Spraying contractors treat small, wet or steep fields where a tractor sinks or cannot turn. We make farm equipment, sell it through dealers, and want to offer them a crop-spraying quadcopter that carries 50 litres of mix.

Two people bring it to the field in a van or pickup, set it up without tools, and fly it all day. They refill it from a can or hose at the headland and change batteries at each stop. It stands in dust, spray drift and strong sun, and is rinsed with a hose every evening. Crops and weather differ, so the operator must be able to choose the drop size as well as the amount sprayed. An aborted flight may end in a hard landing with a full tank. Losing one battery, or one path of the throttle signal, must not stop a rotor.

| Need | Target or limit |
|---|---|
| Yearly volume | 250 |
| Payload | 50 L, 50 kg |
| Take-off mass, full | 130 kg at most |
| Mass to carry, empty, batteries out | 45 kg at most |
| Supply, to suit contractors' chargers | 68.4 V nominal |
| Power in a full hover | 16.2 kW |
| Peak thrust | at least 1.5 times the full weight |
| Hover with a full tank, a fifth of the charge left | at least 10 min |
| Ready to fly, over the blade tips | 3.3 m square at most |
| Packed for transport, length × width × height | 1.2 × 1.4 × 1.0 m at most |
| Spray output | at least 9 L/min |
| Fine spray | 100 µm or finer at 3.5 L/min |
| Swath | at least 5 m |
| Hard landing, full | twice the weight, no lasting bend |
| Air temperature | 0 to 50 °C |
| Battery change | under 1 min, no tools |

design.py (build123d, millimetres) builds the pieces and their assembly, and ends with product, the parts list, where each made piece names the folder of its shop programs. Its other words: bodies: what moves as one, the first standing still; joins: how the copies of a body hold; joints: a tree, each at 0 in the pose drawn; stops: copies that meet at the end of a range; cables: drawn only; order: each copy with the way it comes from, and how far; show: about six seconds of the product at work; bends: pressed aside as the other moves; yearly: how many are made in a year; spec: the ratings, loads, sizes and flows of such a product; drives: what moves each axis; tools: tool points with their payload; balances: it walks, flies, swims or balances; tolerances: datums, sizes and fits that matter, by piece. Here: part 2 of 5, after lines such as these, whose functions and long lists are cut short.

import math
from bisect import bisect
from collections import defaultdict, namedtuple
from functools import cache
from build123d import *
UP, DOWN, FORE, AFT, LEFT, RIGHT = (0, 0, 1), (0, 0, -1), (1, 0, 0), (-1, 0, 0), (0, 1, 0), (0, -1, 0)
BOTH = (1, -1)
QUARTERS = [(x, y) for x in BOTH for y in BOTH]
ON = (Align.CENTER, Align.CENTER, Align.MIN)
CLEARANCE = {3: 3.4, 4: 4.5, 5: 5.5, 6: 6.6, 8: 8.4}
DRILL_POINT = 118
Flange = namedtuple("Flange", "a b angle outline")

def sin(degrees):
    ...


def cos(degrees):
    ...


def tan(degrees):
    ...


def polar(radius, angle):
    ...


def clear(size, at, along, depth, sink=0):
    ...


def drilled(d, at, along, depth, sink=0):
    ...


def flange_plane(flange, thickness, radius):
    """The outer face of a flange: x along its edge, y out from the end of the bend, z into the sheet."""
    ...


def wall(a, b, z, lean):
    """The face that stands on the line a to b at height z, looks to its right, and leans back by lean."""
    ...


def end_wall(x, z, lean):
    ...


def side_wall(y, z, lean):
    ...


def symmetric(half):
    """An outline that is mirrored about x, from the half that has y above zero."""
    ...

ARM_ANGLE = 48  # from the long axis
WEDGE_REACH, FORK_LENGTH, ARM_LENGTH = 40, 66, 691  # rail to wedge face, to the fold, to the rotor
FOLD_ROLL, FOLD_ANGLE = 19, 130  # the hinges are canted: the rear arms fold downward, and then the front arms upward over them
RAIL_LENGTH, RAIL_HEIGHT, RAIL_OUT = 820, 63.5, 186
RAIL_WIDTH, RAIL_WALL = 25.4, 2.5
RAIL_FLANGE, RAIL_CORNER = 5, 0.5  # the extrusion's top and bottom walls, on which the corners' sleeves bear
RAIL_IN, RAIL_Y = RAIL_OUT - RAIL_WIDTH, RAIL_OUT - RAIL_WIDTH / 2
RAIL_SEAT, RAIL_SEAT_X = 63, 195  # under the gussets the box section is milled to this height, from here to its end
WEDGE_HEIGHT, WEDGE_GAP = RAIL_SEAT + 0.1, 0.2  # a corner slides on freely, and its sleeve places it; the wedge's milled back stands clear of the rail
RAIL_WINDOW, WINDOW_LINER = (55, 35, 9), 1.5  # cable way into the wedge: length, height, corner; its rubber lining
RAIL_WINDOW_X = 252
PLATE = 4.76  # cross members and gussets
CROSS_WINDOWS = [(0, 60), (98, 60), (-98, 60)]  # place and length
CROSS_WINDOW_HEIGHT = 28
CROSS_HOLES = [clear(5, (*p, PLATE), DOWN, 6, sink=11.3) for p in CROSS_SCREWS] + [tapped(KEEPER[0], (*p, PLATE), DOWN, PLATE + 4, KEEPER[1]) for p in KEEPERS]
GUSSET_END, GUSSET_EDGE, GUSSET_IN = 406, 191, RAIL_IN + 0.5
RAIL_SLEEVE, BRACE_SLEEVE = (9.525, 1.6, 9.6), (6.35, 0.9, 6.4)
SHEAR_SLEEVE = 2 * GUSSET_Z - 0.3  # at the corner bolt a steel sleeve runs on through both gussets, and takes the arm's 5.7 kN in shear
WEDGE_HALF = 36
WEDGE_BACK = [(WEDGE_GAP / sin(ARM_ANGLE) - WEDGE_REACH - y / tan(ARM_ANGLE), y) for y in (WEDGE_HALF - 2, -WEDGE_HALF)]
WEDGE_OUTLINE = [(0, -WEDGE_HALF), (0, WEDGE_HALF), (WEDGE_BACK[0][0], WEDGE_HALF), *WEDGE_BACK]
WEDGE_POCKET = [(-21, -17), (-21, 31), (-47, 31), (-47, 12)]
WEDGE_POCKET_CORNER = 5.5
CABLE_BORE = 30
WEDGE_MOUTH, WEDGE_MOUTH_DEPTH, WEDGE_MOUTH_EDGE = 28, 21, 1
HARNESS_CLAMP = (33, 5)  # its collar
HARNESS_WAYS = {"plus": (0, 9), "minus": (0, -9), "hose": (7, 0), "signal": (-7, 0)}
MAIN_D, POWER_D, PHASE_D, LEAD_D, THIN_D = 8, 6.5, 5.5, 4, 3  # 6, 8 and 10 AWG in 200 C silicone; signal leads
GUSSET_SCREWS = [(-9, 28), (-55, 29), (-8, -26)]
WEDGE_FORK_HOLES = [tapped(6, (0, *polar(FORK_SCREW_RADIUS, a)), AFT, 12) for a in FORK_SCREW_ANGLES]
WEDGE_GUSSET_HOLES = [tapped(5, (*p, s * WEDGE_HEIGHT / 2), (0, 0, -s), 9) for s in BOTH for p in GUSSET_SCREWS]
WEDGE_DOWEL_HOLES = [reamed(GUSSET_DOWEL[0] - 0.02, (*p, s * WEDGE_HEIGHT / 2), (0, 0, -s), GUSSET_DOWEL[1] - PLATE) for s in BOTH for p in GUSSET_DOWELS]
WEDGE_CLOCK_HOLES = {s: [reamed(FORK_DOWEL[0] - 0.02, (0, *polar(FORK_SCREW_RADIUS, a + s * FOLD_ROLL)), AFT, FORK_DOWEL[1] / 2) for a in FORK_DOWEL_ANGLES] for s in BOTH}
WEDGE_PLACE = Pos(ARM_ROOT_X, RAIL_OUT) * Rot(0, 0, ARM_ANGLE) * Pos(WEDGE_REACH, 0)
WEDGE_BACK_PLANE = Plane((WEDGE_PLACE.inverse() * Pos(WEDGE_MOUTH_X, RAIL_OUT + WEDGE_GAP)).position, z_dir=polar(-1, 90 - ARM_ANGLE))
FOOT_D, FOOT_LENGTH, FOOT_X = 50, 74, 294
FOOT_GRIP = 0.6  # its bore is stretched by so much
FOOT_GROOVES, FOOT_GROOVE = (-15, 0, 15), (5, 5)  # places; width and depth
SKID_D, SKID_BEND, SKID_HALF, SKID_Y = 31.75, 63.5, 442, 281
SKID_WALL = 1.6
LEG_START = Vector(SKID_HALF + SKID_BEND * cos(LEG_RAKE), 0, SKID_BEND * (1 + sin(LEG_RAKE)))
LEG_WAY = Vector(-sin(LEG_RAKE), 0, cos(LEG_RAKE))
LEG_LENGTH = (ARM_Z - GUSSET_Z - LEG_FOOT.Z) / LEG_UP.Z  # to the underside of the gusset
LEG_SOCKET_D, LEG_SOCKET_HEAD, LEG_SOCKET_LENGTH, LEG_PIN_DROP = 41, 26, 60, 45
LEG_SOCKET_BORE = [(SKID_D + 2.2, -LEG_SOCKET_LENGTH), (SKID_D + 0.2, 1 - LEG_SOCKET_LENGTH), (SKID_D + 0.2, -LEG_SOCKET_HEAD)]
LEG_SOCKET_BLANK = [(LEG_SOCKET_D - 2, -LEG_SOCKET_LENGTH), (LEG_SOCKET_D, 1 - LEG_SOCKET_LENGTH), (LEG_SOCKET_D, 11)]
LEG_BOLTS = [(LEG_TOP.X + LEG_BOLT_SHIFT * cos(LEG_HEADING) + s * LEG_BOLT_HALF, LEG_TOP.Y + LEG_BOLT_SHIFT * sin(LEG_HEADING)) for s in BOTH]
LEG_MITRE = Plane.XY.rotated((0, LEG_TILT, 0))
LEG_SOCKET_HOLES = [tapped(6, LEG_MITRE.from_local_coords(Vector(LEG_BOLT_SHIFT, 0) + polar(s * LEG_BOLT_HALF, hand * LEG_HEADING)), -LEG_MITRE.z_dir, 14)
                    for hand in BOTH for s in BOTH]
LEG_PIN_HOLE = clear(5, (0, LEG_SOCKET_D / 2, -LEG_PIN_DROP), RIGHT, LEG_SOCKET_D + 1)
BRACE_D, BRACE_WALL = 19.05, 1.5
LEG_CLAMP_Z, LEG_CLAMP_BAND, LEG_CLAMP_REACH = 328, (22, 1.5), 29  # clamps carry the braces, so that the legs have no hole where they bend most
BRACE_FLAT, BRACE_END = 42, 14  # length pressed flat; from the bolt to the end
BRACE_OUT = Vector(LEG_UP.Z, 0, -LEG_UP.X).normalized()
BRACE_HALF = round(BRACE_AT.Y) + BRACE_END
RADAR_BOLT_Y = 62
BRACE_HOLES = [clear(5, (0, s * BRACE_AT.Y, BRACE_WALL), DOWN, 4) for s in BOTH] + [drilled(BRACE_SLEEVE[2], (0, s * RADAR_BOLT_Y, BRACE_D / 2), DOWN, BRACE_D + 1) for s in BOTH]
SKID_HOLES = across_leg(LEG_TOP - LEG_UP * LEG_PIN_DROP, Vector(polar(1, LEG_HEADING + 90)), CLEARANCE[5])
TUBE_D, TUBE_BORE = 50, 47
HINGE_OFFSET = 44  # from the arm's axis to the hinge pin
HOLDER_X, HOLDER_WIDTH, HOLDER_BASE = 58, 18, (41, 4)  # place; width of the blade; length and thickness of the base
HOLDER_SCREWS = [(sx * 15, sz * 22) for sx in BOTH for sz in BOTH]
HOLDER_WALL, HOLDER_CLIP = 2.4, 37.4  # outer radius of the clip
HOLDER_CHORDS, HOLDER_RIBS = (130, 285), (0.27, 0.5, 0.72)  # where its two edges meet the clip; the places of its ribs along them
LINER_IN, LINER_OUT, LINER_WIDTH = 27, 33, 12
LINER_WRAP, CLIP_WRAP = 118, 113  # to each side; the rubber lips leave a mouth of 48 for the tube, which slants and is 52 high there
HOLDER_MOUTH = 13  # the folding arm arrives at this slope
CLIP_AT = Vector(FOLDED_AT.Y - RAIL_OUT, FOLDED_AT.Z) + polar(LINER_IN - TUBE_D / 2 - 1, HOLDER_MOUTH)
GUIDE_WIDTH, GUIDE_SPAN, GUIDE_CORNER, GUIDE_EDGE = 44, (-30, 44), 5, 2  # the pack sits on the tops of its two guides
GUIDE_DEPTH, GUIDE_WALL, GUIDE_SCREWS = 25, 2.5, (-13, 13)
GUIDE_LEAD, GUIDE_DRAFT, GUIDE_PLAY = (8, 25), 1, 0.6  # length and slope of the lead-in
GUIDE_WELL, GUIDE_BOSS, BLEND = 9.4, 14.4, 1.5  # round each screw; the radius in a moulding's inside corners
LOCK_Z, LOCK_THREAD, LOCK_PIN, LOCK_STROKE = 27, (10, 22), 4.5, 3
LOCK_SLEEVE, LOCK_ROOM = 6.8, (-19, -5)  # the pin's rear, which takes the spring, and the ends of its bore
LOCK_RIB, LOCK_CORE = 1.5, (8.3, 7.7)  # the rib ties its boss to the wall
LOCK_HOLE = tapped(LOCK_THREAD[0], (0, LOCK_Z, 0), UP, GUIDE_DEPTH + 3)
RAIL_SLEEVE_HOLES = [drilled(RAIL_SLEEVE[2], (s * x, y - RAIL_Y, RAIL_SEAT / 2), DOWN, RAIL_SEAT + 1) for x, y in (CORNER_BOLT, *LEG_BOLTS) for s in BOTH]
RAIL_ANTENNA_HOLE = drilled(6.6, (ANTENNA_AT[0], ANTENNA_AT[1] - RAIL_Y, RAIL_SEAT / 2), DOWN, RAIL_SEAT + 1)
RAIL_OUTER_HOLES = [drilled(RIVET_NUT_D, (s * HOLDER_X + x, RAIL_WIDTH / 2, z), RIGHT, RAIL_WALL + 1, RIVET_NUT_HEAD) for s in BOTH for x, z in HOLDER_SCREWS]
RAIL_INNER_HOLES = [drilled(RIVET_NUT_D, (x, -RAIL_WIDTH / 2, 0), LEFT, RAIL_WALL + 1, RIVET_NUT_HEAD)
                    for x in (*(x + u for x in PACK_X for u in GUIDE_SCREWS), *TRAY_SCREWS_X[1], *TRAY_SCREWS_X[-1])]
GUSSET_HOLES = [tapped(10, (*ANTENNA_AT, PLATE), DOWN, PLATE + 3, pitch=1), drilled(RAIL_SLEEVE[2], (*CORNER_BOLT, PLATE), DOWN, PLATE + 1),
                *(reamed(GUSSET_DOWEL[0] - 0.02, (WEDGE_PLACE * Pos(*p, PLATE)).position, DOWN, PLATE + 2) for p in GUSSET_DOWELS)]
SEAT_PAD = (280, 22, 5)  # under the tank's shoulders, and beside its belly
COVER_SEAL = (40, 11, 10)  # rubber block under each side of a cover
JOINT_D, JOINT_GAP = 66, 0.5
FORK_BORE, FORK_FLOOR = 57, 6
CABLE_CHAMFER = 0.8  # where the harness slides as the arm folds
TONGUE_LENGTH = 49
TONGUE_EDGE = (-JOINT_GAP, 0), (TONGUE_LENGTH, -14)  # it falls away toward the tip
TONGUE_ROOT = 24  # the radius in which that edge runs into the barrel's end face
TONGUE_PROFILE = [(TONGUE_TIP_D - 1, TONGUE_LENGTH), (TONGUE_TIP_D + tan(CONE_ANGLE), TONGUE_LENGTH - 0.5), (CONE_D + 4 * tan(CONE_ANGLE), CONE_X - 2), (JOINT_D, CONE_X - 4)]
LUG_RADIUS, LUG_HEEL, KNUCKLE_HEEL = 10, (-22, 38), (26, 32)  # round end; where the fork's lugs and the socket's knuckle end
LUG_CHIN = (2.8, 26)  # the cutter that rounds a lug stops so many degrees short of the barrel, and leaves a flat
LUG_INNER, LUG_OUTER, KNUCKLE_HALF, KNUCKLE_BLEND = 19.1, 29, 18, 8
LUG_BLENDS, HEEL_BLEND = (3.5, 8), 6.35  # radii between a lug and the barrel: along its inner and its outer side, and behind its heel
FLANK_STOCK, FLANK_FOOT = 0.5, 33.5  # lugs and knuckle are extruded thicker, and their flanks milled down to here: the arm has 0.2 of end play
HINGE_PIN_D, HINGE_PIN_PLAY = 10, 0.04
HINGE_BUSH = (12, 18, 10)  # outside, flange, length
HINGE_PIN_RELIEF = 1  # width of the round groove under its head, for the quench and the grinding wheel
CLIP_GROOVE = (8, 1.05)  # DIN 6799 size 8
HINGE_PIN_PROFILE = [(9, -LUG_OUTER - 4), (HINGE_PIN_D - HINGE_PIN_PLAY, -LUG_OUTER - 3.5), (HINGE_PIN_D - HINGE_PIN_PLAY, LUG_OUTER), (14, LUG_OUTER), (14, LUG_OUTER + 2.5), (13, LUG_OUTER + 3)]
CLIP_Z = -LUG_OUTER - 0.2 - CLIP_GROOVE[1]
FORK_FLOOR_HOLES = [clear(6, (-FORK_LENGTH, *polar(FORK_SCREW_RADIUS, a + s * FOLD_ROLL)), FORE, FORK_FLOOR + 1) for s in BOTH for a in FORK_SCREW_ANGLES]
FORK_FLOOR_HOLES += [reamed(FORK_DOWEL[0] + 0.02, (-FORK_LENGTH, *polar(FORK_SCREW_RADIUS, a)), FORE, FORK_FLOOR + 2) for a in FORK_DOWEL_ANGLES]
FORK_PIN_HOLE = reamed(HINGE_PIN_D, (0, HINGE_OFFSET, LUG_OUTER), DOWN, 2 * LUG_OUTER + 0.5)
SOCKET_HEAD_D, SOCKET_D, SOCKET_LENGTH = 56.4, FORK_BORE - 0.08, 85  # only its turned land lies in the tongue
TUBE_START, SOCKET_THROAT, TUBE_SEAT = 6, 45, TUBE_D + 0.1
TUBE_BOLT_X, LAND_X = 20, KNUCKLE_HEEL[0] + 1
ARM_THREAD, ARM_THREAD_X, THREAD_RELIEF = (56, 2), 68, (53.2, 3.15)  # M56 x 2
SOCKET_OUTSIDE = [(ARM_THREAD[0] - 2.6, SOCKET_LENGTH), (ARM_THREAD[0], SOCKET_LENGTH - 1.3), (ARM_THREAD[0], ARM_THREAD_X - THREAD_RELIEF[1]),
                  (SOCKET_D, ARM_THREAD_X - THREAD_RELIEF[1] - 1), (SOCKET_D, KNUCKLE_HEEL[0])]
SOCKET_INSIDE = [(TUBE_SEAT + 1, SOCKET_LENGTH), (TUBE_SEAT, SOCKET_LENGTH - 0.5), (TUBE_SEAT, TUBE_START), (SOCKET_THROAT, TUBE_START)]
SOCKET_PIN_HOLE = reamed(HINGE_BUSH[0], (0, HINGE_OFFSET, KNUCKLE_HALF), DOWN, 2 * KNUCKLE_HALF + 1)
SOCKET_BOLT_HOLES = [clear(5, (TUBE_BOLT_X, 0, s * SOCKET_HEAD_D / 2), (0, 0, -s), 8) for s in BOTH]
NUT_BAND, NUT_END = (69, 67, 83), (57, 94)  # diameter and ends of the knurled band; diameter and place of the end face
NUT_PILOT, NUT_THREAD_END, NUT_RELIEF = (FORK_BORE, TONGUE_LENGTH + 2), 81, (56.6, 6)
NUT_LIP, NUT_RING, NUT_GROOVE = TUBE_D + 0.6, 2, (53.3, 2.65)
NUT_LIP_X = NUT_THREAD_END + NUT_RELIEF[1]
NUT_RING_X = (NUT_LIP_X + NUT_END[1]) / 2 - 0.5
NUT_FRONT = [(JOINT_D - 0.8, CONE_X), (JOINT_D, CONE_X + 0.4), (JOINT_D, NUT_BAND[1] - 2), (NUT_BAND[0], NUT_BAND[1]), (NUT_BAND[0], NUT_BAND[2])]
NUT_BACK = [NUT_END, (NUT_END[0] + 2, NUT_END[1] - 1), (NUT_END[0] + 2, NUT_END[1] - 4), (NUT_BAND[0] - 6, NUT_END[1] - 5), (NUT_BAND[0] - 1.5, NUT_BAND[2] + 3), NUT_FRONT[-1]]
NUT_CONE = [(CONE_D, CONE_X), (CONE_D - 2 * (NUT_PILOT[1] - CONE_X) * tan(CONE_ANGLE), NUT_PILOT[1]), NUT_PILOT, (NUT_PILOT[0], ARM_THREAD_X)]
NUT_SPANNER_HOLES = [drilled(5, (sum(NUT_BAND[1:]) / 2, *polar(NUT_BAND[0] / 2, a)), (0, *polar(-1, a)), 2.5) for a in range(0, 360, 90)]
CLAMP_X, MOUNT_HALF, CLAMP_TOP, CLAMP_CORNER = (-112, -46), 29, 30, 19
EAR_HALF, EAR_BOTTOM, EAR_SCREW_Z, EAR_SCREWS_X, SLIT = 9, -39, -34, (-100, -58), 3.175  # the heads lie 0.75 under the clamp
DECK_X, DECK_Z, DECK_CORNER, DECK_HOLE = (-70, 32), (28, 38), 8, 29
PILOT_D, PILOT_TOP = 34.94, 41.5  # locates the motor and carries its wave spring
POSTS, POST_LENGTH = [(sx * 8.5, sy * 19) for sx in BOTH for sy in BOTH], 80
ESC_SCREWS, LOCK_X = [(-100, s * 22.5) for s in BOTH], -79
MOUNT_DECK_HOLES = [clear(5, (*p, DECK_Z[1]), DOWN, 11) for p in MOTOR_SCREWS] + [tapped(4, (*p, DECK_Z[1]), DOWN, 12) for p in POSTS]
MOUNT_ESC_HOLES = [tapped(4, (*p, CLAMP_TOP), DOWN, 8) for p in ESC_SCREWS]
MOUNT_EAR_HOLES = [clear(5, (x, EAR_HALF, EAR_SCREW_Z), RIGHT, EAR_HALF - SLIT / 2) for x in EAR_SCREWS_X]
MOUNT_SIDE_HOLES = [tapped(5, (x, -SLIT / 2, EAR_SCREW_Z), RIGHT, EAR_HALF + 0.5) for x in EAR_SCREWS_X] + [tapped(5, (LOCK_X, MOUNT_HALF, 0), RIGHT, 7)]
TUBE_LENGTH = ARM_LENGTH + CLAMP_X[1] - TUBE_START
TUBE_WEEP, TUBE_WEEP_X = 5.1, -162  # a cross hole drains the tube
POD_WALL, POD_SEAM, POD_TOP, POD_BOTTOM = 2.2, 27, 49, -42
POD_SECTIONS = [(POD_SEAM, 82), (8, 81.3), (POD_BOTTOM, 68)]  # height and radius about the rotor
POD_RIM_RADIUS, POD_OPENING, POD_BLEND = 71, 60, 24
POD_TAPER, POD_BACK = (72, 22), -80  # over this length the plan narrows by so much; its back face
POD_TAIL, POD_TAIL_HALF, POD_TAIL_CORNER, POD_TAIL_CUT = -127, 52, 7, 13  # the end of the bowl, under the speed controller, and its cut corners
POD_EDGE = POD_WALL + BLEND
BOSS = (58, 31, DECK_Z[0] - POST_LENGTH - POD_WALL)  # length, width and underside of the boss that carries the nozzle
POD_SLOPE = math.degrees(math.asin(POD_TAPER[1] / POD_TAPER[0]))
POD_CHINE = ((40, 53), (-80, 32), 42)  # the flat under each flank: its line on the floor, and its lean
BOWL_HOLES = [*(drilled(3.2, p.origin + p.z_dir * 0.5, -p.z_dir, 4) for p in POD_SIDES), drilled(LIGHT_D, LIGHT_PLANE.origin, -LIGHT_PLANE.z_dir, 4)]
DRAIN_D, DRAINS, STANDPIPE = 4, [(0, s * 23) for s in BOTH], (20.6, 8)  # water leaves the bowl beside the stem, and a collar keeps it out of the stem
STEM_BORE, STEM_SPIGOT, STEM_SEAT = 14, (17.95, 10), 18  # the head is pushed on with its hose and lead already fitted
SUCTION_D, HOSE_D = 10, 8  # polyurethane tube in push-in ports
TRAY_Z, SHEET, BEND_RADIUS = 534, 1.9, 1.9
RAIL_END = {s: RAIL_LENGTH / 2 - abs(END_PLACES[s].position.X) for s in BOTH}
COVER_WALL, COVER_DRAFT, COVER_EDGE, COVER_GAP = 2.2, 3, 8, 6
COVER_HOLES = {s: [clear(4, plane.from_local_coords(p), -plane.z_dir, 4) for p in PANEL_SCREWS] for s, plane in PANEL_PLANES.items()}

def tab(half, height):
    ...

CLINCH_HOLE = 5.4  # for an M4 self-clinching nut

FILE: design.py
TRAY_END_HOLES = {s: [drilled(CLINCH_HOLE, h.at + h.along * COVER_WALL, h.along, 3) for h in COVER_HOLES[s]] for s in BOTH}

# ---------------------------------------------------------------- Electrics in the trays
POWER_BOARD, POWER_BOARD_X = (76, 144, 2), 95
POWER_BOARD_SCREWS = [(sx * 32, sy * 43) for sx in BOTH for sy in BOTH]
HUB_BOARD, HUB_BOARD_X = (58, 116, 1.6), 228
HUB_BOARD_SCREWS = [(sx * 24, sy * 53) for sx in BOTH for sy in BOTH]
STANDOFF = (4.2, 10)
# The power board's terminals stand in three rows of four, plus and minus. Each faces its own way of a cable entry, 43 away or more: room for a ring lug of 36.
# Both ends of the aircraft have the same board, so one pair for the ties stays free.
INNER_WAY, OUTER_WAY, PACK_ROW, SIDE_ROW = 9, 23.5, 4, 60
TERMINALS = {**{name: [(PACK_ROW, s * u) for s in BOTH] for name, u in (("pack", INNER_WAY), ("pack twin", OUTER_WAY))},
             **{f"{name} {side}": [(s * u, sy * SIDE_ROW) for s in BOTH] for name, u in (("motor", OUTER_WAY), ("tie", INNER_WAY)) for side, sy in (("left", 1), ("right", -1))}}
POWER_PLUGS = {"pump": (20, 42), "converter": (20, -42), "sense": (31, 0)}
HUB_PLUGS = {"controller": (-23, 8), "throttle": (2, -22), "supply": (-21, 38), "backup": (-21, -38), "radio": (-23, -16), "motor 2": (-7, 50), "motor 3": (7, 50), "motor 1": (7, -50), "motor 4": (-7, -50),
             **{name: (22, 40.5 - 9 * k) for k, name in enumerate(("obstacle", "terrain", "meter", "level", "lamp 1", "lamp 2", "board 1", "board 2", "pack 1", "pack 2"))}}
TERMINAL_TOP, LUG_RISE, PLUG_TOP = 11, 4, 5
LUG_Z = STANDOFF[1] + POWER_BOARD[2] + TERMINAL_TOP + LUG_RISE
TERMINAL_PINS = (5, 2.54, 1.475)  # rows, pitch and holes of a 25-pin press-fit terminal
# Bought modules: place on the nose tray, and size.
MODULES = {"Flight controller": ([(167, 0)], (54, 76, 22)), "RTK receiver": ([(226, 81)], (52, 40, 14)), "Radio link": ([(226, -81)], (52, 40, 16)),
           "Converter": ([(167, 62), (167, -62)], (58, 40, 20))}
TAPE = 2
TEE_AT = {s: (RAIL_END[s] + 12, s * 92) for s in BOTH}
TEE_RUN, TEE_ARM = (18, 8), 22  # where its run lies from the screw; length of each arm
CAMERA_SCREWS = [(205, s * 24) for s in BOTH]
CABLE_HOLE, CABLE_HOLE_AT = 22, {1: (134, 140), -1: (30, -96)}
AERIAL_AT, AERIAL = {1: (141, 93), -1: (25, -72)}, (10, 66)  # a radio aerial hangs under each tray
# A sealed box over the electrics of each tray: it stands on a foam gasket, and slides down into the grooves of three split cable entries.
BOX_X, BOX_HALF, BOX_TOP, BOX_WALL, BOX_CORNER, BOX_DRAFT = {1: (49, 264), -1: (49, 141)}, 108, 50, 2, 8, 1
BOX_RIM, GASKET_THICK, BOX_FOOT = 3, 3, SHEET + 2
BOX_LUG, BOX_LUG_TOP = 10, SHEET + 5
BOX_SCREWS = {s: [(x, sy * (BOX_HALF + 9)) for x in xs for sy in BOTH] for s, xs in {1: (58, 160, 252), -1: (58, 132)}.items()}
ENTRY, ENTRY_LIP = (63, 46), 3  # width and top
NOTCH_WIDTH, NOTCH_LEAN = 60, 3.5  # the notch that takes it
ENTRY_PLANES = {side: Plane((POWER_BOARD_X, side * (BOX_HALF - BOX_WALL / 2), 0), x_dir=(-side, 0, 0), z_dir=(0, side, tan(BOX_DRAFT))) for side in BOTH}
ENTRY_PLANES[0] = Plane((BOX_X[1][0] + BOX_WALL / 2, 0, 0), x_dir=RIGHT, z_dir=(-1, 0, tan(BOX_DRAFT)))
LARGE_WAYS = [(s * u, LUG_Z) for u in (INNER_WAY, OUTER_WAY) for s in BOTH]
SMALL_WAYS = [(9 * k - 22.5, z) for z in (40, 34.5) for k in range(6)]
LARGE_WAY, SMALL_WAY = 8, 4  # a membrane in each way grips its lead, or stays shut; the ways are drawn open
# Each box breathes through a membrane in its top, so that the barometer follows the air outside within 0.2 s, and cooling sucks no water past the seals.
BREATHER, BREATHER_HEAD, BREATHER_NUT, BREATHER_AT = (32, 1.5, 8), (40, 12), (36, 5), (77, 46)  # thread, pitch, length; diameter, height; across flats, height
TRAY_NUT_HOLES = {s: TRAY_END_HOLES[s] + [drilled(CLINCH_HOLE, (*p, SHEET), DOWN, 3) for p in BOX_SCREWS[s]]
                  + [drilled(CLINCH_HOLE, (*p, 0), UP, 3) for p in (TEE_AT[s], *CAMERA_SCREWS * (s > 0))] for s in BOTH}
TRAY_FLOOR_HOLES = {s: [clear(6, (*AERIAL_AT[s], SHEET), DOWN, 3), *(drilled(STANDOFF[0], (POWER_BOARD_X + x, y, SHEET), DOWN, 3) for x, y in POWER_BOARD_SCREWS)] for s in BOTH}
TRAY_FLOOR_HOLES[1] += [drilled(STANDOFF[0], (HUB_BOARD_X + x, y, SHEET), DOWN, 3) for x, y in HUB_BOARD_SCREWS]

# ---------------------------------------------------------------- Camera, lamps, radars and antennas
CAMERA_TILT, CAMERA_BEND_X, CAMERA_DROP, LAMP_AT = 17, 236, 74, (48, 47)
CAMERA_HEAD, CAMERA_LENS = (36, 31, 21), (18, 2)  # width, height, depth; diameter, and how far it stands out
LAMP_BODY, LAMP_LENS = (44, 45, 20), (26, 8)  # behind the bracket: diameter, length, radius of its back; through it: diameter, and how far it stands out
CAMERA_FLANGE = Flange((0, -34), (0, 34), 90 + CAMERA_TILT, [(-34, 0), (34, 0), (34, 10), (71, 28, 12), (71, 70, 18), (18, 70, 4), (18, 87, 5), (-18, 87, 5), (-18, 70, 4), (-71, 70, 18), (-71, 28, 12), (-34, 10)])
CAMERA_BASE = [(0, -34, 0), (0, 34, 0), (-46, 34), (-46, -34)]
CAMERA_FACE = flange_plane(CAMERA_FLANGE, SHEET, BEND_RADIUS)
CAMERA_HOLES_X, LAMP_HOLES_X = (-10, 10), (-17.5, 17.5)  # tapped holes in the camera's back and the lamps' shoulders
CAMERA_FOOT_HOLES = [clear(4, (x - CAMERA_BEND_X, y, SHEET), DOWN, 3) for x, y in CAMERA_SCREWS]
CAMERA_FIXINGS = [clear(4, CAMERA_FACE.from_local_coords((x, CAMERA_DROP, SHEET)), -CAMERA_FACE.z_dir, 3) for x in CAMERA_HOLES_X]
CAMERA_FIXINGS += [clear(4, CAMERA_FACE.from_local_coords((s * LAMP_AT[0] + x, LAMP_AT[1])), CAMERA_FACE.z_dir, 3) for s in BOTH for x in LAMP_HOLES_X]
CAMERA_LEAD_HOLE = drilled(6, CAMERA_FACE.from_local_coords((0, CAMERA_DROP - 8)), CAMERA_FACE.z_dir, 3)
LAMP_WINDOWS = [drilled(LAMP_LENS[0] + 0.5, CAMERA_FACE.from_local_coords((s * LAMP_AT[0], LAMP_AT[1])), CAMERA_FACE.z_dir, 3) for s in BOTH]
CAMERA_BRACKET_HOLES = [*CAMERA_FOOT_HOLES, *CAMERA_FIXINGS, *LAMP_WINDOWS, CAMERA_LEAD_HOLE]
# The obstacle radar leans back with the leg, by 21.5 degrees, so that it looks about level when the drone flies nose down; its 60 degree beam still takes in the horizon in a hover.
RADAR_RAKE = BRACE_OUT.get_angle(Vector(FORE))
RADAR_BRACE_X = -44  # from the bracket's bend up to the brace
RADAR_FLANGE = Flange((0, -40), (0, 40), 90 + RADAR_RAKE, tab(40, 74))
RADAR_BASE = [(0, -40, 0), (0, 40, 0), (-8, 40, 0), (-30, 72), (-54, 72), (-54, -72), (-30, -72), (-8, -40, 0)]
RADAR_SHELF = flange_plane(RADAR_FLANGE, SHEET, BEND_RADIUS)
OBSTACLE_SCREWS, TERRAIN_SCREWS = [(-24, s * 32) for s in BOTH], [(s * 24, 58) for s in BOTH]
RADAR_BRACKET_HOLES = [clear(4, (*p, SHEET), DOWN, 3) for p in [(RADAR_BRACE_X, s * RADAR_BOLT_Y) for s in BOTH] + OBSTACLE_SCREWS]
RADAR_BRACKET_HOLES += [clear(4, RADAR_SHELF.from_local_coords((*p, SHEET)), -RADAR_SHELF.z_dir, 3) for p in TERRAIN_SCREWS]


# ---------------------------------------------------------------- Features that many pieces share


def turned(profile, about=Axis.Z, mode=Mode.ADD):
    """Revolves a profile of (diameter, position along the axis)."""
    section = Plane(about.position, x_dir=LEFT if about.direction.X else FORE, z_dir=DOWN if about.direction.X else RIGHT)
    revolve(section * Face(Wire.make_polygon([(d / 2, z) for d, z in profile])), axis=about, mode=mode)


def ring(outer, inner, low, high, edge=0.0):
    """The profile of a ring or a rod, with its edges broken."""
    if not edge:
        return [(inner, low), (outer, low), (outer, high), (inner, high)]
    return [(inner, low), (outer - 2 * edge, low), (outer, low + edge), (outer, high - edge), (outer - 2 * edge, high), (inner, high)]


def drill(holes):
    """Cuts holes as the drill, tap, reamer and countersink leave them."""
    tools = []
    for h in holes:
        mouth = h.tap or h.ream or h.d
        start = [(0, 0), (h.sink, 0), (mouth, (h.sink - mouth) / 2)] if h.sink else [(0, 0), (mouth, 0)]
        step = [(mouth, h.thread or h.depth - 1), (h.d, h.thread or h.depth - 1)] if mouth != h.d else []
        profile = [*start, *step, (h.d, h.depth), (0, h.depth + h.d / 2 / tan(DRILL_POINT / 2))]
        section = Face(Wire.make_polygon([(d / 2, 0, z) for d, z in profile]))
        tools.append(Plane(h.at, z_dir=h.along) * Solid.revolve(section, 360, Axis.Z))
    add(tools, mode=Mode.SUBTRACT)


def block(x, y, z, corner=0, mode=Mode.ADD):
    """A box between limits, with its upright corners rounded."""
    with BuildSketch() as plan:
        with Locations((sum(x) / 2, sum(y) / 2)):
            RectangleRounded(x[1] - x[0], y[1] - y[0], corner) if corner else Rectangle(x[1] - x[0], y[1] - y[0])
    extrude(Pos(0, 0, z[0]) * plan.sketch, amount=z[1] - z[0], mode=mode)


def about(half):
    return -half, half


def rod(d, at, along, length, mode=Mode.ADD):
    add(Solid.make_cylinder(d / 2, length, Plane(at, z_dir=along)), mode=mode)


def rounded(points, radius):
    """A polygon with rounded corners; a third figure gives a corner a radius of its own."""
    with BuildSketch() as outline:
        Polygon(*[p[:2] for p in points], align=None)
        for p in points:
            if size := p[2] if len(p) > 2 else radius:
                fillet(outline.vertices().sort_by_distance((*p[:2], 0))[0], size)
    return outline.face() if outline.face().normal_at().Z > 0 else -outline.face()


def mirrored(planes, x=1, y=1):
    return [Plane((p.origin.X * x, p.origin.Y * y, p.origin.Z), z_dir=(p.z_dir.X * x, p.z_dir.Y * y, p.z_dir.Z)) for p in planes]


def faceted(planes, edge, inset=0, quarters=((1, 1), (1, -1))):
    """The body inside flat faces and their mirror images, all edges rounded; with inset, the room inside its wall."""
    with BuildPart() as body:
        Box(2000, 2000, 2000)
        for x, y in quarters:
            for plane in mirrored(planes, x, y):
                if max(plane.offset(-edge).to_local_coords(Vector(v)).Z for v in body.vertices()) > 0.001:
                    split(bisect_by=plane.offset(-edge), keep=Keep.BOTTOM)
        offset(amount=edge - inset, kind=Kind.ARC)
    return body.part


def drafted(face, depth, draft, mode=Mode.ADD):
    """Extrudes a face both ways from the parting line, with draft."""
    extrude(face, amount=depth, taper=draft, mode=mode)
    extrude(face, amount=-depth, taper=draft, mode=mode)


def drafted_pad(length, width, corner, low, high, draft, mode=Mode.ADD, at=(0, 0)):
    """A round-cornered pad that has its sizes at low, and narrows toward high."""
    less = abs(high - low) * tan(draft)
    with BuildSketch() as foot:
        RectangleRounded(length, width, corner)
    with BuildSketch() as top:
        RectangleRounded(length - 2 * less, width - 2 * less, corner - less)
    loft([Pos(*at, low) * foot.face(), Pos(*at, high) * top.face()], ruled=True, mode=mode)


def folded(base, flanges, thickness, radius):
    """A sheet that lies on z = 0, with its flanges bent up."""
    extrude(base, amount=thickness)
    for f in flanges:
        a, b = Vector(f.a), Vector(f.b)
        edge = Face(Wire.make_polygon([a, b, b + (0, 0, thickness), a + (0, 0, thickness)]))
        revolve(edge, Axis(a + (0, 0, thickness + radius), a - b), f.angle)
        extrude(flange_plane(f, thickness, radius) * rounded(f.outline, 0), amount=thickness)


def corners(face):
    """The vertices at which a flat outline turns sharply."""
    pairs = [pair for wire in face.wires() for edges in [wire.order_edges()] for pair in zip(edges, [*edges[1:], edges[0]])]
    return [face.vertices().sort_by_distance(b @ 0)[0] for a, b in pairs if (a % 1).get_angle(b % 0) > 1]


def sharp_edges(part):
    """The edges at which two faces meet at an angle."""
    normals = defaultdict(list)
    for face in part.faces():
        for edge in face.edges():
            normals[edge].append(face.normal_at(edge @ 0.5))
    return [edge for edge, pair in normals.items() if pair[0].get_angle(pair[-1]) > 5]


def edges_at(part, z):
    return [e for e in part.edges() if abs(e.bounding_box().min.Z - z) < 0.01 and abs(e.bounding_box().max.Z - z) < 0.01]


# ---------------------------------------------------------------- Frame


def rail_section():
    with BuildSketch() as section:
        RectangleRounded(RAIL_WIDTH, RAIL_HEIGHT, RAIL_CORNER)
        RectangleRounded(RAIL_WIDTH - 2 * RAIL_WALL, RAIL_HEIGHT - 2 * RAIL_FLANGE, RAIL_CORNER, mode=Mode.SUBTRACT)
    return section.sketch


@cache
def make_side_rail():
    length, height, corner = RAIL_WINDOW
    with BuildPart() as rail:
        with BuildSketch(Plane.YZ):
            add(rail_section())
        extrude(amount=RAIL_LENGTH / 2, both=True)
        with BuildSketch(Plane.XZ):
            with GridLocations(2 * RAIL_WINDOW_X, 0, 2, 1):
                RectangleRounded(length, height, corner)
        extrude(amount=-RAIL_WIDTH, mode=Mode.SUBTRACT)
        for sx, sz in QUARTERS:
            block(sorted((sx * RAIL_SEAT_X, sx * RAIL_LENGTH)), about(RAIL_WIDTH), sorted((sz * RAIL_SEAT / 2, sz * RAIL_HEIGHT)), mode=Mode.SUBTRACT)
        drill([*RAIL_SLEEVE_HOLES, RAIL_ANTENNA_HOLE, *RAIL_OUTER_HOLES, *RAIL_INNER_HOLES])
    return rail.part


def crush_sleeve(tube, length):
    return sleeve(tube[0], tube[0] - 2 * tube[1], length)


def make_rail_sleeve():
    return crush_sleeve(RAIL_SLEEVE, RAIL_SEAT)


def make_shear_sleeve():
    return crush_sleeve(RAIL_SLEEVE, SHEAR_SLEEVE)


def make_brace_sleeve():
    return crush_sleeve(BRACE_SLEEVE, BRACE_D)


@cache
def make_rail_bush():
    """Lines the open end of a rail, where the cables turn in."""
    wide, high = RAIL_WIDTH / 2 - RAIL_WALL, RAIL_HEIGHT / 2 - RAIL_FLANGE
    with BuildPart() as bush:
        block(about(RAIL_HEIGHT / 2), about(RAIL_WIDTH / 2), (0, 2), 2)
        block(about(high), about(wide), (-6, 0), RAIL_CORNER)
        block(about(high - 1), about(wide - 1), (-6, 2), 2, Mode.SUBTRACT)
    return bush.part


@cache
def make_window_liner():
    """Lines a rail's window, with a lip inside the rail."""
    length, height, corner = RAIL_WINDOW
    with BuildPart() as liner:
        block(about(length / 2), about(height / 2), (-RAIL_WALL, 0), corner)
        block(about(length / 2 + 1), about(height / 2 + 1), (-RAIL_WALL - 1, -RAIL_WALL), corner + 1)
        block(about(length / 2 - WINDOW_LINER), about(height / 2 - WINDOW_LINER), (-RAIL_WALL - 1, 0), corner - WINDOW_LINER, Mode.SUBTRACT)
    return liner.part


@cache
def make_cross_member():
    with BuildPart() as member:
        with BuildSketch():
            Rectangle(2 * RAIL_IN, RAIL_HEIGHT)
            for x, length in CROSS_WINDOWS:
                with Locations((x, 0)):
                    SlotOverall(length, CROSS_WINDOW_HEIGHT, mode=Mode.SUBTRACT)
        extrude(amount=PLATE)
        drill(CROSS_HOLES)
    return member.part


def on_wedge(x, y):
    return tuple((WEDGE_PLACE * Pos(x, y)).position)[:2]


@cache
def make_gusset():
    root = on_wedge(WEDGE_BACK[0][0], WEDGE_HALF)
    shoulder = on_wedge(0, -WEDGE_HALF)
    outline = [(root[0] + 17, GUSSET_IN), (GUSSET_END, GUSSET_IN), (GUSSET_END, GUSSET_EDGE), (shoulder[0] + (shoulder[1] - GUSSET_EDGE) * tan(ARM_ANGLE), GUSSET_EDGE, 10),
               (*on_wedge(0, WEDGE_HALF), 1), (*root, 1)]
    with BuildPart() as gusset:
        with BuildSketch():
            add(rounded(outline, 3))
            with Locations(*LEG_BOLTS):
                Circle(CLEARANCE[6] / 2, mode=Mode.SUBTRACT)
            with Locations(*[on_wedge(*p) for p in GUSSET_SCREWS]):
                Circle(CLEARANCE[5] / 2, mode=Mode.SUBTRACT)
        extrude(amount=PLATE)
        drill(GUSSET_HOLES)
    return gusset.part


@cache
def make_wedge():
    with BuildPart() as wedge:
        with BuildSketch():
            Polygon(*WEDGE_OUTLINE, align=None)
            add(rounded(WEDGE_POCKET, WEDGE_POCKET_CORNER), mode=Mode.SUBTRACT)
        extrude(amount=WEDGE_HEIGHT / 2, both=True)
        rod(CABLE_BORE, (0, 0, 0), AFT, 2 * WEDGE_REACH, Mode.SUBTRACT)
        rod(HARNESS_CLAMP[0], (0, 0, 0), AFT, HARNESS_CLAMP[1], Mode.SUBTRACT)
        rod(WEDGE_MOUTH, WEDGE_BACK_PLANE.origin, -WEDGE_BACK_PLANE.z_dir, WEDGE_MOUTH_DEPTH, Mode.SUBTRACT)
        with Locations(WEDGE_BACK_PLANE):
            Cone(WEDGE_MOUTH / 2 - WEDGE_MOUTH_EDGE, WEDGE_MOUTH / 2 + 3 * WEDGE_MOUTH_EDGE, 4 * WEDGE_MOUTH_EDGE, mode=Mode.SUBTRACT)
        drill(WEDGE_FORK_HOLES + WEDGE_GUSSET_HOLES + WEDGE_DOWEL_HOLES + WEDGE_CLOCK_HOLES[1] + WEDGE_CLOCK_HOLES[-1])
    return wedge.part


@cache
def make_harness_clamp():
    """Each way is slit to the rim and moulded smaller than its lead; they are drawn as the leads fill them"""
    d, collar = HARNESS_CLAMP
    with BuildPart() as clamp:
        turned([(0, -collar), (d + 0.4, -collar), (d + 0.4, 0), (CABLE_BORE, 0), (CABLE_BORE, FORK_FLOOR), (CABLE_BORE - 2, FORK_FLOOR + 1), (0, FORK_FLOOR + 1)], Axis.X)
        for way, lead in zip(HARNESS_WAYS.values(), (POWER_D, POWER_D, HOSE_D, LEAD_D)):
            rod(lead, (-collar, *way), FORE, collar + FORK_FLOOR + 1, Mode.SUBTRACT)
    return clamp.part


@cache
def make_seat_pad():
    with BuildPart() as pad:
        block(about(SEAT_PAD[0] / 2), about(SEAT_PAD[1] / 2), (0, SEAT_PAD[2]), 4)
    return pad.part


@cache
def make_cover_seal():
    with BuildPart() as seal:
        block(about(COVER_SEAL[0] / 2), about(COVER_SEAL[1] / 2), (0, COVER_SEAL[2]), 2)
    return seal.part


def clip_outline(inner, outer, wrap):
    """An open ring about the origin, with its mouth toward +x."""
    with BuildSketch() as clip:
        Circle(outer)
        Circle(inner, mode=Mode.SUBTRACT)
        Polygon((0, 0), polar(3 * outer, wrap - 180), (3 * outer, 0), polar(3 * outer, 180 - wrap), align=None, mode=Mode.SUBTRACT)
    return clip.face()


@cache
def make_holder_liner():
    with BuildPart() as liner:
        extrude(clip_outline(LINER_IN, LINER_OUT, LINER_WRAP), amount=LINER_WIDTH / 2, both=True)
    return liner.part


@cache
def make_arm_holder():
    """x runs out from the rail, y up, z along the rail."""
    half, top, thick = HOLDER_WIDTH / 2, RAIL_HEIGHT / 2, HOLDER_BASE[1]
    clip = Pos(CLIP_AT) * Rot(0, 0, HOLDER_MOUTH)
    chords = [(Vector(0, s * (top - 3)), CLIP_AT + polar(HOLDER_CLIP - 0.5, angle)) for s, angle in zip(BOTH, HOLDER_CHORDS)]
    ribs = [[a + (b - a) * share for a, b in chords] for share in HOLDER_RIBS]
    with BuildSketch() as outline:
        Polygon(*chords[1], *chords[0][::-1], align=None)
        with Locations(clip):
            Circle(LINER_OUT, mode=Mode.SUBTRACT)
        add(clip * clip_outline(LINER_OUT, HOLDER_CLIP, CLIP_WRAP))
    with BuildSketch() as cells:
        Polygon(*chords[1], *chords[0][::-1], align=None)
        for (a, b), width in [*((chord, 2 * HOLDER_WALL) for chord in chords), *((rib, HOLDER_WALL) for rib in ribs)]:
            with Locations((a + b) / 2):
                Rectangle((b - a).length + 4 * width, width, rotation=math.degrees(math.atan2((b - a).Y, (b - a).X)), mode=Mode.SUBTRACT)
        with Locations(clip):
            Circle(LINER_OUT + HOLDER_WALL, mode=Mode.SUBTRACT)
        split(bisect_by=Plane.YZ.offset(thick))
        fillet([v for cell in cells.faces() for v in corners(cell)], BLEND + 0.3)
    with BuildPart() as holder:
        extrude(outline.face(), amount=half, taper=1)
        extrude(rounded(symmetric([(thick, top), (-thick, top)]), 0), amount=HOLDER_BASE[0] / 2, taper=1)
        for cell in cells.faces():
            with BuildPart(mode=Mode.SUBTRACT) as pocket:
                extrude(Pos(0, 0, half) * cell, amount=half - HOLDER_WALL / 2, dir=DOWN, taper=1)
                fillet(edges_at(pocket, HOLDER_WALL / 2), BLEND)
        split(bisect_by=Plane.YZ)
        mirror(about=Plane.XY)
        for z, y in HOLDER_SCREWS:
            rod(CLEARANCE[4], (0, y, z), FORE, thick, Mode.SUBTRACT)
    return holder.part


def guide_outline():
    """x runs along the rail, y up, z from the rail toward the pack."""
    (low, high), half, (lead, slope) = GUIDE_SPAN, GUIDE_WIDTH / 2, GUIDE_LEAD
    side = [(half, low), (half, high - lead), (half - lead * tan(slope), high)]
    return rounded([*side, *((-x, y) for x, y in reversed(side))], GUIDE_CORNER)

@cache
def guide_room():
    """The hollow between its wall and its three bosses."""
    with BuildPart() as room:
        with BuildSketch() as plan:
            add(guide_outline())
            offset(amount=-GUIDE_WALL)
            for x in GUIDE_SCREWS:
                with Locations((x + math.copysign(GUIDE_BOSS / 2, x), 0)):
                    SlotCenterToCenter(GUIDE_BOSS, GUIDE_BOSS, mode=Mode.SUBTRACT)
            with Locations((0, LOCK_Z)):
                Circle(GUIDE_BOSS / 2, mode=Mode.SUBTRACT)
                Rectangle(LOCK_RIB, GUIDE_SPAN[1], align=(Align.CENTER, Align.MIN), mode=Mode.SUBTRACT)
            fillet(corners(plan.face()), BLEND + 0.5)
        extrude(amount=GUIDE_DEPTH - GUIDE_WALL, taper=GUIDE_DRAFT)
        fillet(edges_at(room, GUIDE_DEPTH - GUIDE_WALL), BLEND)
    return room.part


@cache
def lock_core():
    with BuildPart() as core:
        with Locations(LOCK_HOLE.at):
            Cone(LOCK_CORE[0] / 2, LOCK_CORE[1] / 2, GUIDE_DEPTH, align=ON)
    return core.part


@cache
def guide_moulding():
    with BuildPart() as guide:
        extrude(guide_outline(), amount=GUIDE_DEPTH, taper=GUIDE_DRAFT)
        fillet(edges_at(guide, GUIDE_DEPTH), GUIDE_EDGE)
        with Locations(*[(x, 0, GUIDE_WALL) for x in GUIDE_SCREWS]):
            Cone(GUIDE_WELL / 2, GUIDE_WELL / 2 + GUIDE_DEPTH * tan(GUIDE_DRAFT), GUIDE_DEPTH, align=ON, mode=Mode.SUBTRACT)
            fillet(edges_at(guide, GUIDE_WALL), 0.8)
            Cylinder(CLEARANCE[4] / 2, 2 * GUIDE_WALL, mode=Mode.SUBTRACT)
        add([guide_room(), lock_core()], mode=Mode.SUBTRACT)
    return guide.part


@cache
def make_pack_guide():
    with BuildPart() as guide:
        add(guide_moulding())
        drill([LOCK_HOLE])
    return guide.part


@cache
def make_lock_body():
    """The origin is at the back, on its hexagon socket; a slot across its nose takes the key that screws it in from the bay. Its spring stays undrawn."""
    (d, length), (front, back), bore, room = LOCK_THREAD, LOCK_ROOM, LOCK_PIN + 0.1, LOCK_SLEEVE + 0.2
    with BuildPart() as body:
        turned([(bore, -length), *shank(d, length)[1:], (d, 0), (0, 0), (0, back), (room, back), (room, front), (bore, front)])
        hex_socket(3, 0, 3)
        block(about(d), about(0.75), (-length, 1.4 - length), mode=Mode.SUBTRACT)
    return body.part


@cache
def make_lock_pin():
    nose, front, back = LOCK_PIN / 2 - LOCK_THREAD[1] - LOCK_STROKE, LOCK_ROOM[0], LOCK_ROOM[1] - LOCK_STROKE
    with BuildPart() as pin:
        turned([(0, nose), (LOCK_PIN, nose), (LOCK_PIN, front), (LOCK_SLEEVE, front), (LOCK_SLEEVE, back), (0, back)])
        with Locations((0, 0, nose)):
            Sphere(LOCK_PIN / 2, arc_size2=0, align=(Align.CENTER, Align.CENTER, Align.MAX))
    return pin.part


# ---------------------------------------------------------------- Landing gear


@cache
def make_skid():
    top = LEG_START + LEG_WAY * (LEG_LENGTH - LEG_SOCKET_HEAD)
    with BuildPart() as skid:
        with BuildLine() as path:
            Line((-SKID_HALF, 0, 0), (SKID_HALF, 0, 0))
            for s in BOTH:
                TangentArc((s * SKID_HALF, 0, 0), (s * LEG_START.X, 0, LEG_START.Z), tangent=(s, 0, 0))
                Line((s * LEG_START.X, 0, LEG_START.Z), (s * top.X, 0, top.Z))
        with BuildSketch(Plane(top, z_dir=LEG_WAY)):
            Circle(SKID_D / 2)
            Circle(SKID_D / 2 - SKID_WALL, mode=Mode.SUBTRACT)
        sweep(path=path.wire())
        drill(SKID_HOLES)
    return skid.part


@cache
def make_foot():
    half, (width, depth) = FOOT_LENGTH / 2, FOOT_GROOVE
    grooves = [p for z in FOOT_GROOVES for p in ((FOOT_D, z - width / 2 - 1), (FOOT_D - 2 * depth, z - width / 2 + 1), (FOOT_D - 2 * depth, z + width / 2 - 1), (FOOT_D, z + width / 2 + 1))]
    with BuildPart() as foot:
        turned([(SKID_D - FOOT_GRIP, -half), (FOOT_D, -half), *grooves, (FOOT_D, half), (SKID_D - FOOT_GRIP, half)])
        fillet([e for e in foot.edges().filter_by(GeomType.CIRCLE) if abs(e.radius - FOOT_D / 2) < 0.01], 2)
    return foot.part


@cache
def make_leg_socket():
    with BuildPart() as socket:
        turned([(0, -LEG_SOCKET_HEAD), *reversed(LEG_SOCKET_BORE), *LEG_SOCKET_BLANK, (0, LEG_SOCKET_BLANK[-1][1])])
        split(bisect_by=LEG_MITRE, keep=Keep.BOTTOM)
        drill([*LEG_SOCKET_HOLES, LEG_PIN_HOLE])
    return socket.part


@cache
def make_leg_clamp():
    """z runs along the leg and x toward the other leg; the brace lies on its two tabs."""
    width, thick = LEG_CLAMP_BAND
    outer = SKID_D / 2 + thick
    with BuildPart() as clamp:
        with BuildSketch():
            Circle(outer)
            with Locations((0, outer)):
                Rectangle(LEG_CLAMP_REACH + 9, 2 * thick, align=(Align.MIN, Align.MAX))
            Circle(SKID_D / 2, mode=Mode.SUBTRACT)
        extrude(amount=width / 2, both=True)
        rod(CLEARANCE[5], (LEG_CLAMP_REACH, outer, 0), RIGHT, 2 * thick, Mode.SUBTRACT)
    return clamp.part


def pressed_section(wide, thick, y):
    """The tube's section as it is pressed flat: two round sides, and two faces that start as arcs."""
    side = Vector((wide - thick) / 2, y, 0)
    corner = 45 if wide == thick else 90
    points = [side + Vector(cos(a), 0, sin(a)) * thick / 2 for a in (-corner, 0, corner)]
    points += [Vector(0, y, thick / 2)]
    points += [Vector(-p.X, y, -p.Z) for p in points]
    sides = [Edge.make_three_point_arc(*points[k:k + 3]) for k in (0, 4)]
    faces = [Edge.make_three_point_arc(a, b, c) if wide == thick else Edge.make_line(a, c) for a, b, c in (points[2:5], (*points[6:], points[0]))]
    return Face(Wire([sides[0], faces[0], sides[1], faces[1]]))


@cache
def make_leg_brace():
    wide, flat = math.pi * (BRACE_D - BRACE_WALL) / 2 + BRACE_WALL, BRACE_HALF - BRACE_FLAT
    full = flat - 1.2 * BRACE_D
    with BuildPart() as brace:
        rod(BRACE_D, (0, 0, 0), LEFT, full)
        loft([pressed_section(BRACE_D, BRACE_D, full), pressed_section(wide, 2 * BRACE_WALL, flat)], ruled=True)
        extrude(pressed_section(wide, 2 * BRACE_WALL, flat), amount=BRACE_FLAT, dir=LEFT)
        rod(BRACE_D - 2 * BRACE_WALL, (0, 0, 0), LEFT, full, Mode.SUBTRACT)
        loft([pressed_section(BRACE_D - 2 * BRACE_WALL, BRACE_D - 2 * BRACE_WALL, full), pressed_section(wide - 2 * BRACE_WALL, 0.1, flat)], ruled=True, mode=Mode.SUBTRACT)
        mirror(about=Plane.XZ)
        drill(BRACE_HOLES)
    return brace.part

# ---------------------------------------------------------------- Arm hinge


def lug(heel, face):
    """The outline of a hinge lug: a round end about the pin, and a web that slopes down to its heel on the barrel."""
    way, low, pin = math.copysign(1, heel[0]), HINGE_OFFSET - LUG_RADIUS, Vector(0, HINGE_OFFSET)
    reach = Vector(heel) - pin
    crown = pin + (reach.normalized() * LUG_RADIUS).rotate(Axis.Z, way * math.degrees(math.acos(LUG_RADIUS / reach.length)))
    with BuildSketch() as outline:
        with Locations(pin):
            Circle(LUG_RADIUS)
        add(rounded([(face, 0), (face, low), (-way * LUG_CHIN[0], low), (-way * LUG_RADIUS * sin(LUG_CHIN[1]), HINGE_OFFSET - LUG_RADIUS * cos(LUG_CHIN[1])),
                     (crown.X, crown.Y), heel, (heel[0], 0)], 0))
    return outline.face()


def mill_flank(z, way):
    block(about(FORK_LENGTH), (FLANK_FOOT, 2 * HINGE_OFFSET), sorted((z, z + way * 2 * FLANK_STOCK)), mode=Mode.SUBTRACT)


def fork_outline():
    """Barrel, tongue and lugs, seen along the pin."""
    with BuildSketch() as outline:
        add(rounded([(-FORK_LENGTH, -JOINT_D), (TONGUE_LENGTH, -JOINT_D), TONGUE_EDGE[1], (*TONGUE_EDGE[0], TONGUE_ROOT), (-JOINT_GAP, LUG_HEEL[1]), (-FORK_LENGTH, LUG_HEEL[1])], 0))
        add(lug(LUG_HEEL, -JOINT_GAP))
    return outline.face()


def fork_section():
    """The section of the barrel and the lugs' ribs."""
    with BuildSketch() as section:
        Circle(JOINT_D / 2)
        with Locations(*((0, s * (LUG_INNER + LUG_OUTER) / 2) for s in BOTH)):
            Rectangle(HINGE_OFFSET + LUG_RADIUS, LUG_OUTER - LUG_INNER + 2 * FLANK_STOCK, align=(Align.MIN, Align.CENTER))
        for side, radius in zip((LUG_INNER - FLANK_STOCK, LUG_OUTER + FLANK_STOCK), LUG_BLENDS):
            fillet([v for v in section.vertices() if v.X < JOINT_D / 2 and math.isclose(abs(v.Y), side)], radius)
    return section.face()


@cache
def make_fork():
    with BuildPart() as fork:
        extrude(Plane.YZ * fork_section(), amount=FORK_LENGTH, both=True)
        turned([*TONGUE_PROFILE, (2 * JOINT_D, TONGUE_PROFILE[-1][1]), (2 * JOINT_D, TONGUE_LENGTH)], Axis.X, Mode.SUBTRACT)
        revolve(rounded([(-FORK_LENGTH, JOINT_D / 2), (LUG_HEEL[0], JOINT_D / 2, HEEL_BLEND), (LUG_HEEL[0], JOINT_D), (-FORK_LENGTH, JOINT_D)], 0), axis=Axis.X, mode=Mode.SUBTRACT)
        extrude(fork_outline(), amount=JOINT_D, both=True, mode=Mode.INTERSECT)
        for s in BOTH:
            mill_flank(s * LUG_INNER, -s)
            mill_flank(s * LUG_OUTER, s)
        rod(FORK_BORE, (FORK_FLOOR - FORK_LENGTH, 0, 0), FORE, FORK_LENGTH + TONGUE_LENGTH, Mode.SUBTRACT)
        rod(CABLE_BORE, (-FORK_LENGTH, 0, 0), FORE, FORK_FLOOR, Mode.SUBTRACT)
        drill([*FORK_FLOOR_HOLES, FORK_PIN_HOLE])
    return fork.part


def socket_head():
    """The section of the barrel and the knuckle's rib."""
    with BuildSketch() as section:
        Circle(SOCKET_HEAD_D / 2)
        Rectangle(HINGE_OFFSET + LUG_RADIUS, 2 * (KNUCKLE_HALF + FLANK_STOCK), align=(Align.MIN, Align.CENTER))
        fillet([v for v in section.vertices() if 0 < v.X < SOCKET_HEAD_D / 2], KNUCKLE_BLEND)
    return section.face()


@cache
def make_socket():
    with BuildPart() as socket:
        extrude(lug(KNUCKLE_HEEL, 0), amount=SOCKET_D, both=True)
        block((0, KNUCKLE_HEEL[0]), about(SOCKET_D / 2), about(SOCKET_D))
        extrude(Plane.YZ * socket_head(), amount=SOCKET_LENGTH, both=True, mode=Mode.INTERSECT)
        for s in BOTH:
            mill_flank(s * KNUCKLE_HALF, s)
        turned([(0, SOCKET_LENGTH), *SOCKET_OUTSIDE, (0, KNUCKLE_HEEL[0])], Axis.X)
        with BuildSketch(Plane.YZ):
            Circle(JOINT_D / 2)
            add(socket_head(), mode=Mode.SUBTRACT)
        extrude(amount=LAND_X, mode=Mode.SUBTRACT)
        turned(ring(JOINT_D, THREAD_RELIEF[0], ARM_THREAD_X - THREAD_RELIEF[1], ARM_THREAD_X), Axis.X, Mode.SUBTRACT)
        turned([(0, SOCKET_LENGTH), *SOCKET_INSIDE, (SOCKET_THROAT, CABLE_CHAMFER), (SOCKET_THROAT + 2 * CABLE_CHAMFER, 0), (0, 0)], Axis.X, Mode.SUBTRACT)
        drill([SOCKET_PIN_HOLE, *SOCKET_BOLT_HOLES])
    return socket.part


@cache
def make_lock_collar():
    with BuildPart() as collar:
        turned([*NUT_FRONT, *NUT_BACK[-2::-1], (NUT_LIP, NUT_END[1]), (NUT_LIP, NUT_LIP_X), (ARM_THREAD[0], NUT_LIP_X), (ARM_THREAD[0], ARM_THREAD_X), *reversed(NUT_CONE)], Axis.X)
        turned(ring(NUT_RELIEF[0], 0, NUT_THREAD_END, NUT_LIP_X), Axis.X, Mode.SUBTRACT)
        turned(ring(NUT_GROOVE[0], 0, *(NUT_RING_X + x for x in about(NUT_GROOVE[1] / 2))), Axis.X, Mode.SUBTRACT)
        drill(NUT_SPANNER_HOLES)
    return collar.part


@cache
def make_collar_ring():
    with BuildPart() as seal:
        Torus((TUBE_D + NUT_GROOVE[0]) / 4, NUT_RING / 2)
    return seal.part


@cache
def make_hinge_pin():
    with BuildPart() as pin:
        with BuildSketch(Plane.XZ):
            Polygon((0, HINGE_PIN_PROFILE[0][1]), *((d / 2, z) for d, z in HINGE_PIN_PROFILE), (0, HINGE_PIN_PROFILE[-1][1]), align=None)
            with Locations(((HINGE_PIN_D - HINGE_PIN_PLAY) / 2, LUG_OUTER - HINGE_PIN_RELIEF / 2)):
                Circle(HINGE_PIN_RELIEF / 2, mode=Mode.SUBTRACT)
        revolve(axis=Axis.Z)
        turned(ring(HINGE_PIN_D + 1, CLIP_GROOVE[0], CLIP_Z, CLIP_Z + CLIP_GROOVE[1]), mode=Mode.SUBTRACT)
    return pin.part


@cache
def make_hinge_bush():
    outside, flange, length = HINGE_BUSH
    with BuildPart() as bush:
        turned([(HINGE_PIN_D + 0.02, 1), (flange, 1), (flange, 0), (outside + 0.04, 0), (outside + 0.04, 1.5 - length), (outside - 0.5, 1 - length), (HINGE_PIN_D + 0.02, 1 - length)])
    return bush.part


@cache
def make_arm_tube():
    lock = ARM_LENGTH + LOCK_X - TUBE_START
    with BuildPart() as tube:
        turned(ring(TUBE_D, TUBE_BORE, 0, TUBE_LENGTH), Axis.X)
        rod(CLEARANCE[5], (TUBE_BOLT_X - TUBE_START, 0, TUBE_D), DOWN, 2 * TUBE_D, Mode.SUBTRACT)
        for s in BOTH:
            rod(5.1, (lock, *polar(TUBE_D, s * FOLD_ROLL)), (0, *polar(-1, s * FOLD_ROLL)), 2 * TUBE_D, Mode.SUBTRACT)
        rod(TUBE_WEEP, (ARM_LENGTH + TUBE_WEEP_X - TUBE_START, TUBE_D, 0), RIGHT, 2 * TUBE_D, Mode.SUBTRACT)
    return tube.part


# ---------------------------------------------------------------- Motor mount and pod


def clamp_section(top):
    half = [(MOUNT_HALF, top, 0), (MOUNT_HALF, -MOUNT_HALF, CLAMP_CORNER), (EAR_HALF, -MOUNT_HALF, 0.5), (EAR_HALF, EAR_BOTTOM, 1)]
    return rounded([*half, *((-y, z, r) for y, z, r in reversed(half))], 0)


@cache
def make_motor_mount():
    deck = symmetric([(DECK_X[1], MOUNT_HALF, DECK_CORNER), (DECK_X[0], MOUNT_HALF, 0)])
    with BuildPart() as mount:
        extrude(Plane.YZ.offset(CLAMP_X[0]) * clamp_section(CLAMP_TOP), amount=CLAMP_X[1] - CLAMP_X[0])
        extrude(Pos(0, 0, DECK_Z[0]) * rounded(deck, 0), amount=DECK_Z[1] - DECK_Z[0])
        turned([(0, DECK_Z[1]), (PILOT_D, DECK_Z[1]), (PILOT_D, PILOT_TOP - 0.4), (PILOT_D - 0.8, PILOT_TOP), (0, PILOT_TOP)])
        rod(DECK_HOLE, (0, 0, PILOT_TOP), DOWN, PILOT_TOP, Mode.SUBTRACT)
        turned([(0, CLAMP_X[0]), (TUBE_D + 1.6, CLAMP_X[0]), (TUBE_D, CLAMP_X[0] + 0.8), (TUBE_D, CLAMP_X[1]), (0, CLAMP_X[1])], Axis.X, Mode.SUBTRACT)
        block(CLAMP_X, about(SLIT / 2), (EAR_BOTTOM, 0), mode=Mode.SUBTRACT)
        drill(MOUNT_DECK_HOLES + MOUNT_ESC_HOLES + MOUNT_EAR_HOLES + MOUNT_SIDE_HOLES)
    return mount.part


def pod_hull(sections, blends):
    """Sweeps a side profile of (height, radius) round the rotor and along both flanks."""
    profile = Plane.XZ * rounded([(0, sections[0][0]), *((r, z, blend) for (z, r), blend in zip(sections, blends)), (0, sections[-1][0])], 0)
    with BuildPart() as hull:
        extrude(Rot(0, 0, 90 + POD_SLOPE) * profile, amount=2 * POD_TAPER[0], dir=polar(1, 180 + POD_SLOPE))
        split(bisect_by=Plane.XZ, keep=Keep.BOTTOM)
        revolve(profile, Axis.Z, 90 + POD_SLOPE)
        mirror(about=Plane.XZ)
    return hull.part


@cache
def bowl_body(inset=0):
    (seam, wide), (waist, middle), (bottom, narrow) = POD_SECTIONS
    tail = [wall((POD_TAIL, 1), (POD_TAIL, 0), POD_SEAM, -4), wall((POD_TAIL + 1, 1), (POD_TAIL + 1, 0), -4, -12), end_wall(-20, 0, 0),
            wall((POD_TAIL + POD_TAIL_CUT, POD_TAIL_HALF), (POD_TAIL, POD_TAIL_HALF - POD_TAIL_CUT), POD_SEAM, -4),
            side_wall(POD_TAIL_HALF, POD_SEAM, -2), side_wall(POD_TAIL_HALF - 1, 6, -20), -Plane.XY.offset(POD_BOTTOM), Plane.XY.offset(2 * POD_SEAM)]
    flats = [wall((POD_BACK, 1), (POD_BACK, 0), POD_SEAM, -6), *(mirrored([wall(*POD_CHINE[:2], POD_BOTTOM, -POD_CHINE[2])], 1, s)[0] for s in BOTH)]
    with BuildPart() as body:
        add(pod_hull([(seam, wide - inset), (waist, middle - inset), (bottom + inset, narrow - 0.77 * inset)], (0, 60 - inset, POD_BLEND - inset)))
        for flat in flats:
            split(bisect_by=flat.offset(-inset), keep=Keep.BOTTOM)
        fillet([e for e in sharp_edges(body.part) if e.center().Z < POD_SEAM - 1], POD_EDGE - inset)
        add(faceted(tail, POD_TAIL_CORNER, inset))
        drafted_pad(BOSS[1] + 1 - 2 * inset, BOSS[0] + 1 - 2 * inset, 12 - inset, POD_BOTTOM + 5, BOSS[2] + inset, 2)
        fillet(edges_at(body, BOSS[2] + inset), POD_EDGE - inset)
        split(bisect_by=Plane.XY.offset(POD_SEAM), keep=Keep.BOTTOM)
    return body.part


@cache
def bowl_openings():
    with BuildPart() as openings:
        with BuildSketch(Plane.YZ.offset(CLAMP_X[0] + 8)):
            Circle(TUBE_D / 2 + 1)
            Polygon((TUBE_D / 2 + 1, 0), (TUBE_D / 2 + 2, POD_SEAM), (-TUBE_D / 2 - 2, POD_SEAM), (-TUBE_D / 2 - 1, 0), align=None)
        extrude(amount=-30)
        rod(STEM_BORE + 2, (0, 0, BOSS[2]), UP, POD_WALL)
        for p in POSTS:
            rod(CLEARANCE[4], (*p, BOSS[2]), UP, POD_WALL)
        for p in DRAINS:
            rod(DRAIN_D, (*p, BOSS[2]), UP, POD_WALL)
    return openings.part


@cache
def standpipe():
    (outside, height), floor = STANDPIPE, BOSS[2] + POD_WALL
    with BuildPart() as collar:
        turned([(STEM_BORE + 2, floor), (outside, floor), (outside - 0.3, floor + height), (STEM_BORE + 2.3, floor + height)])
    return collar.part


@cache
def make_pod_bowl():
    with BuildPart() as bowl:
        add(bowl_body())
        add(bowl_body(POD_WALL), mode=Mode.SUBTRACT)
        add(standpipe())
        add(bowl_openings(), mode=Mode.SUBTRACT)
        drill(BOWL_HOLES)
    return bowl.part
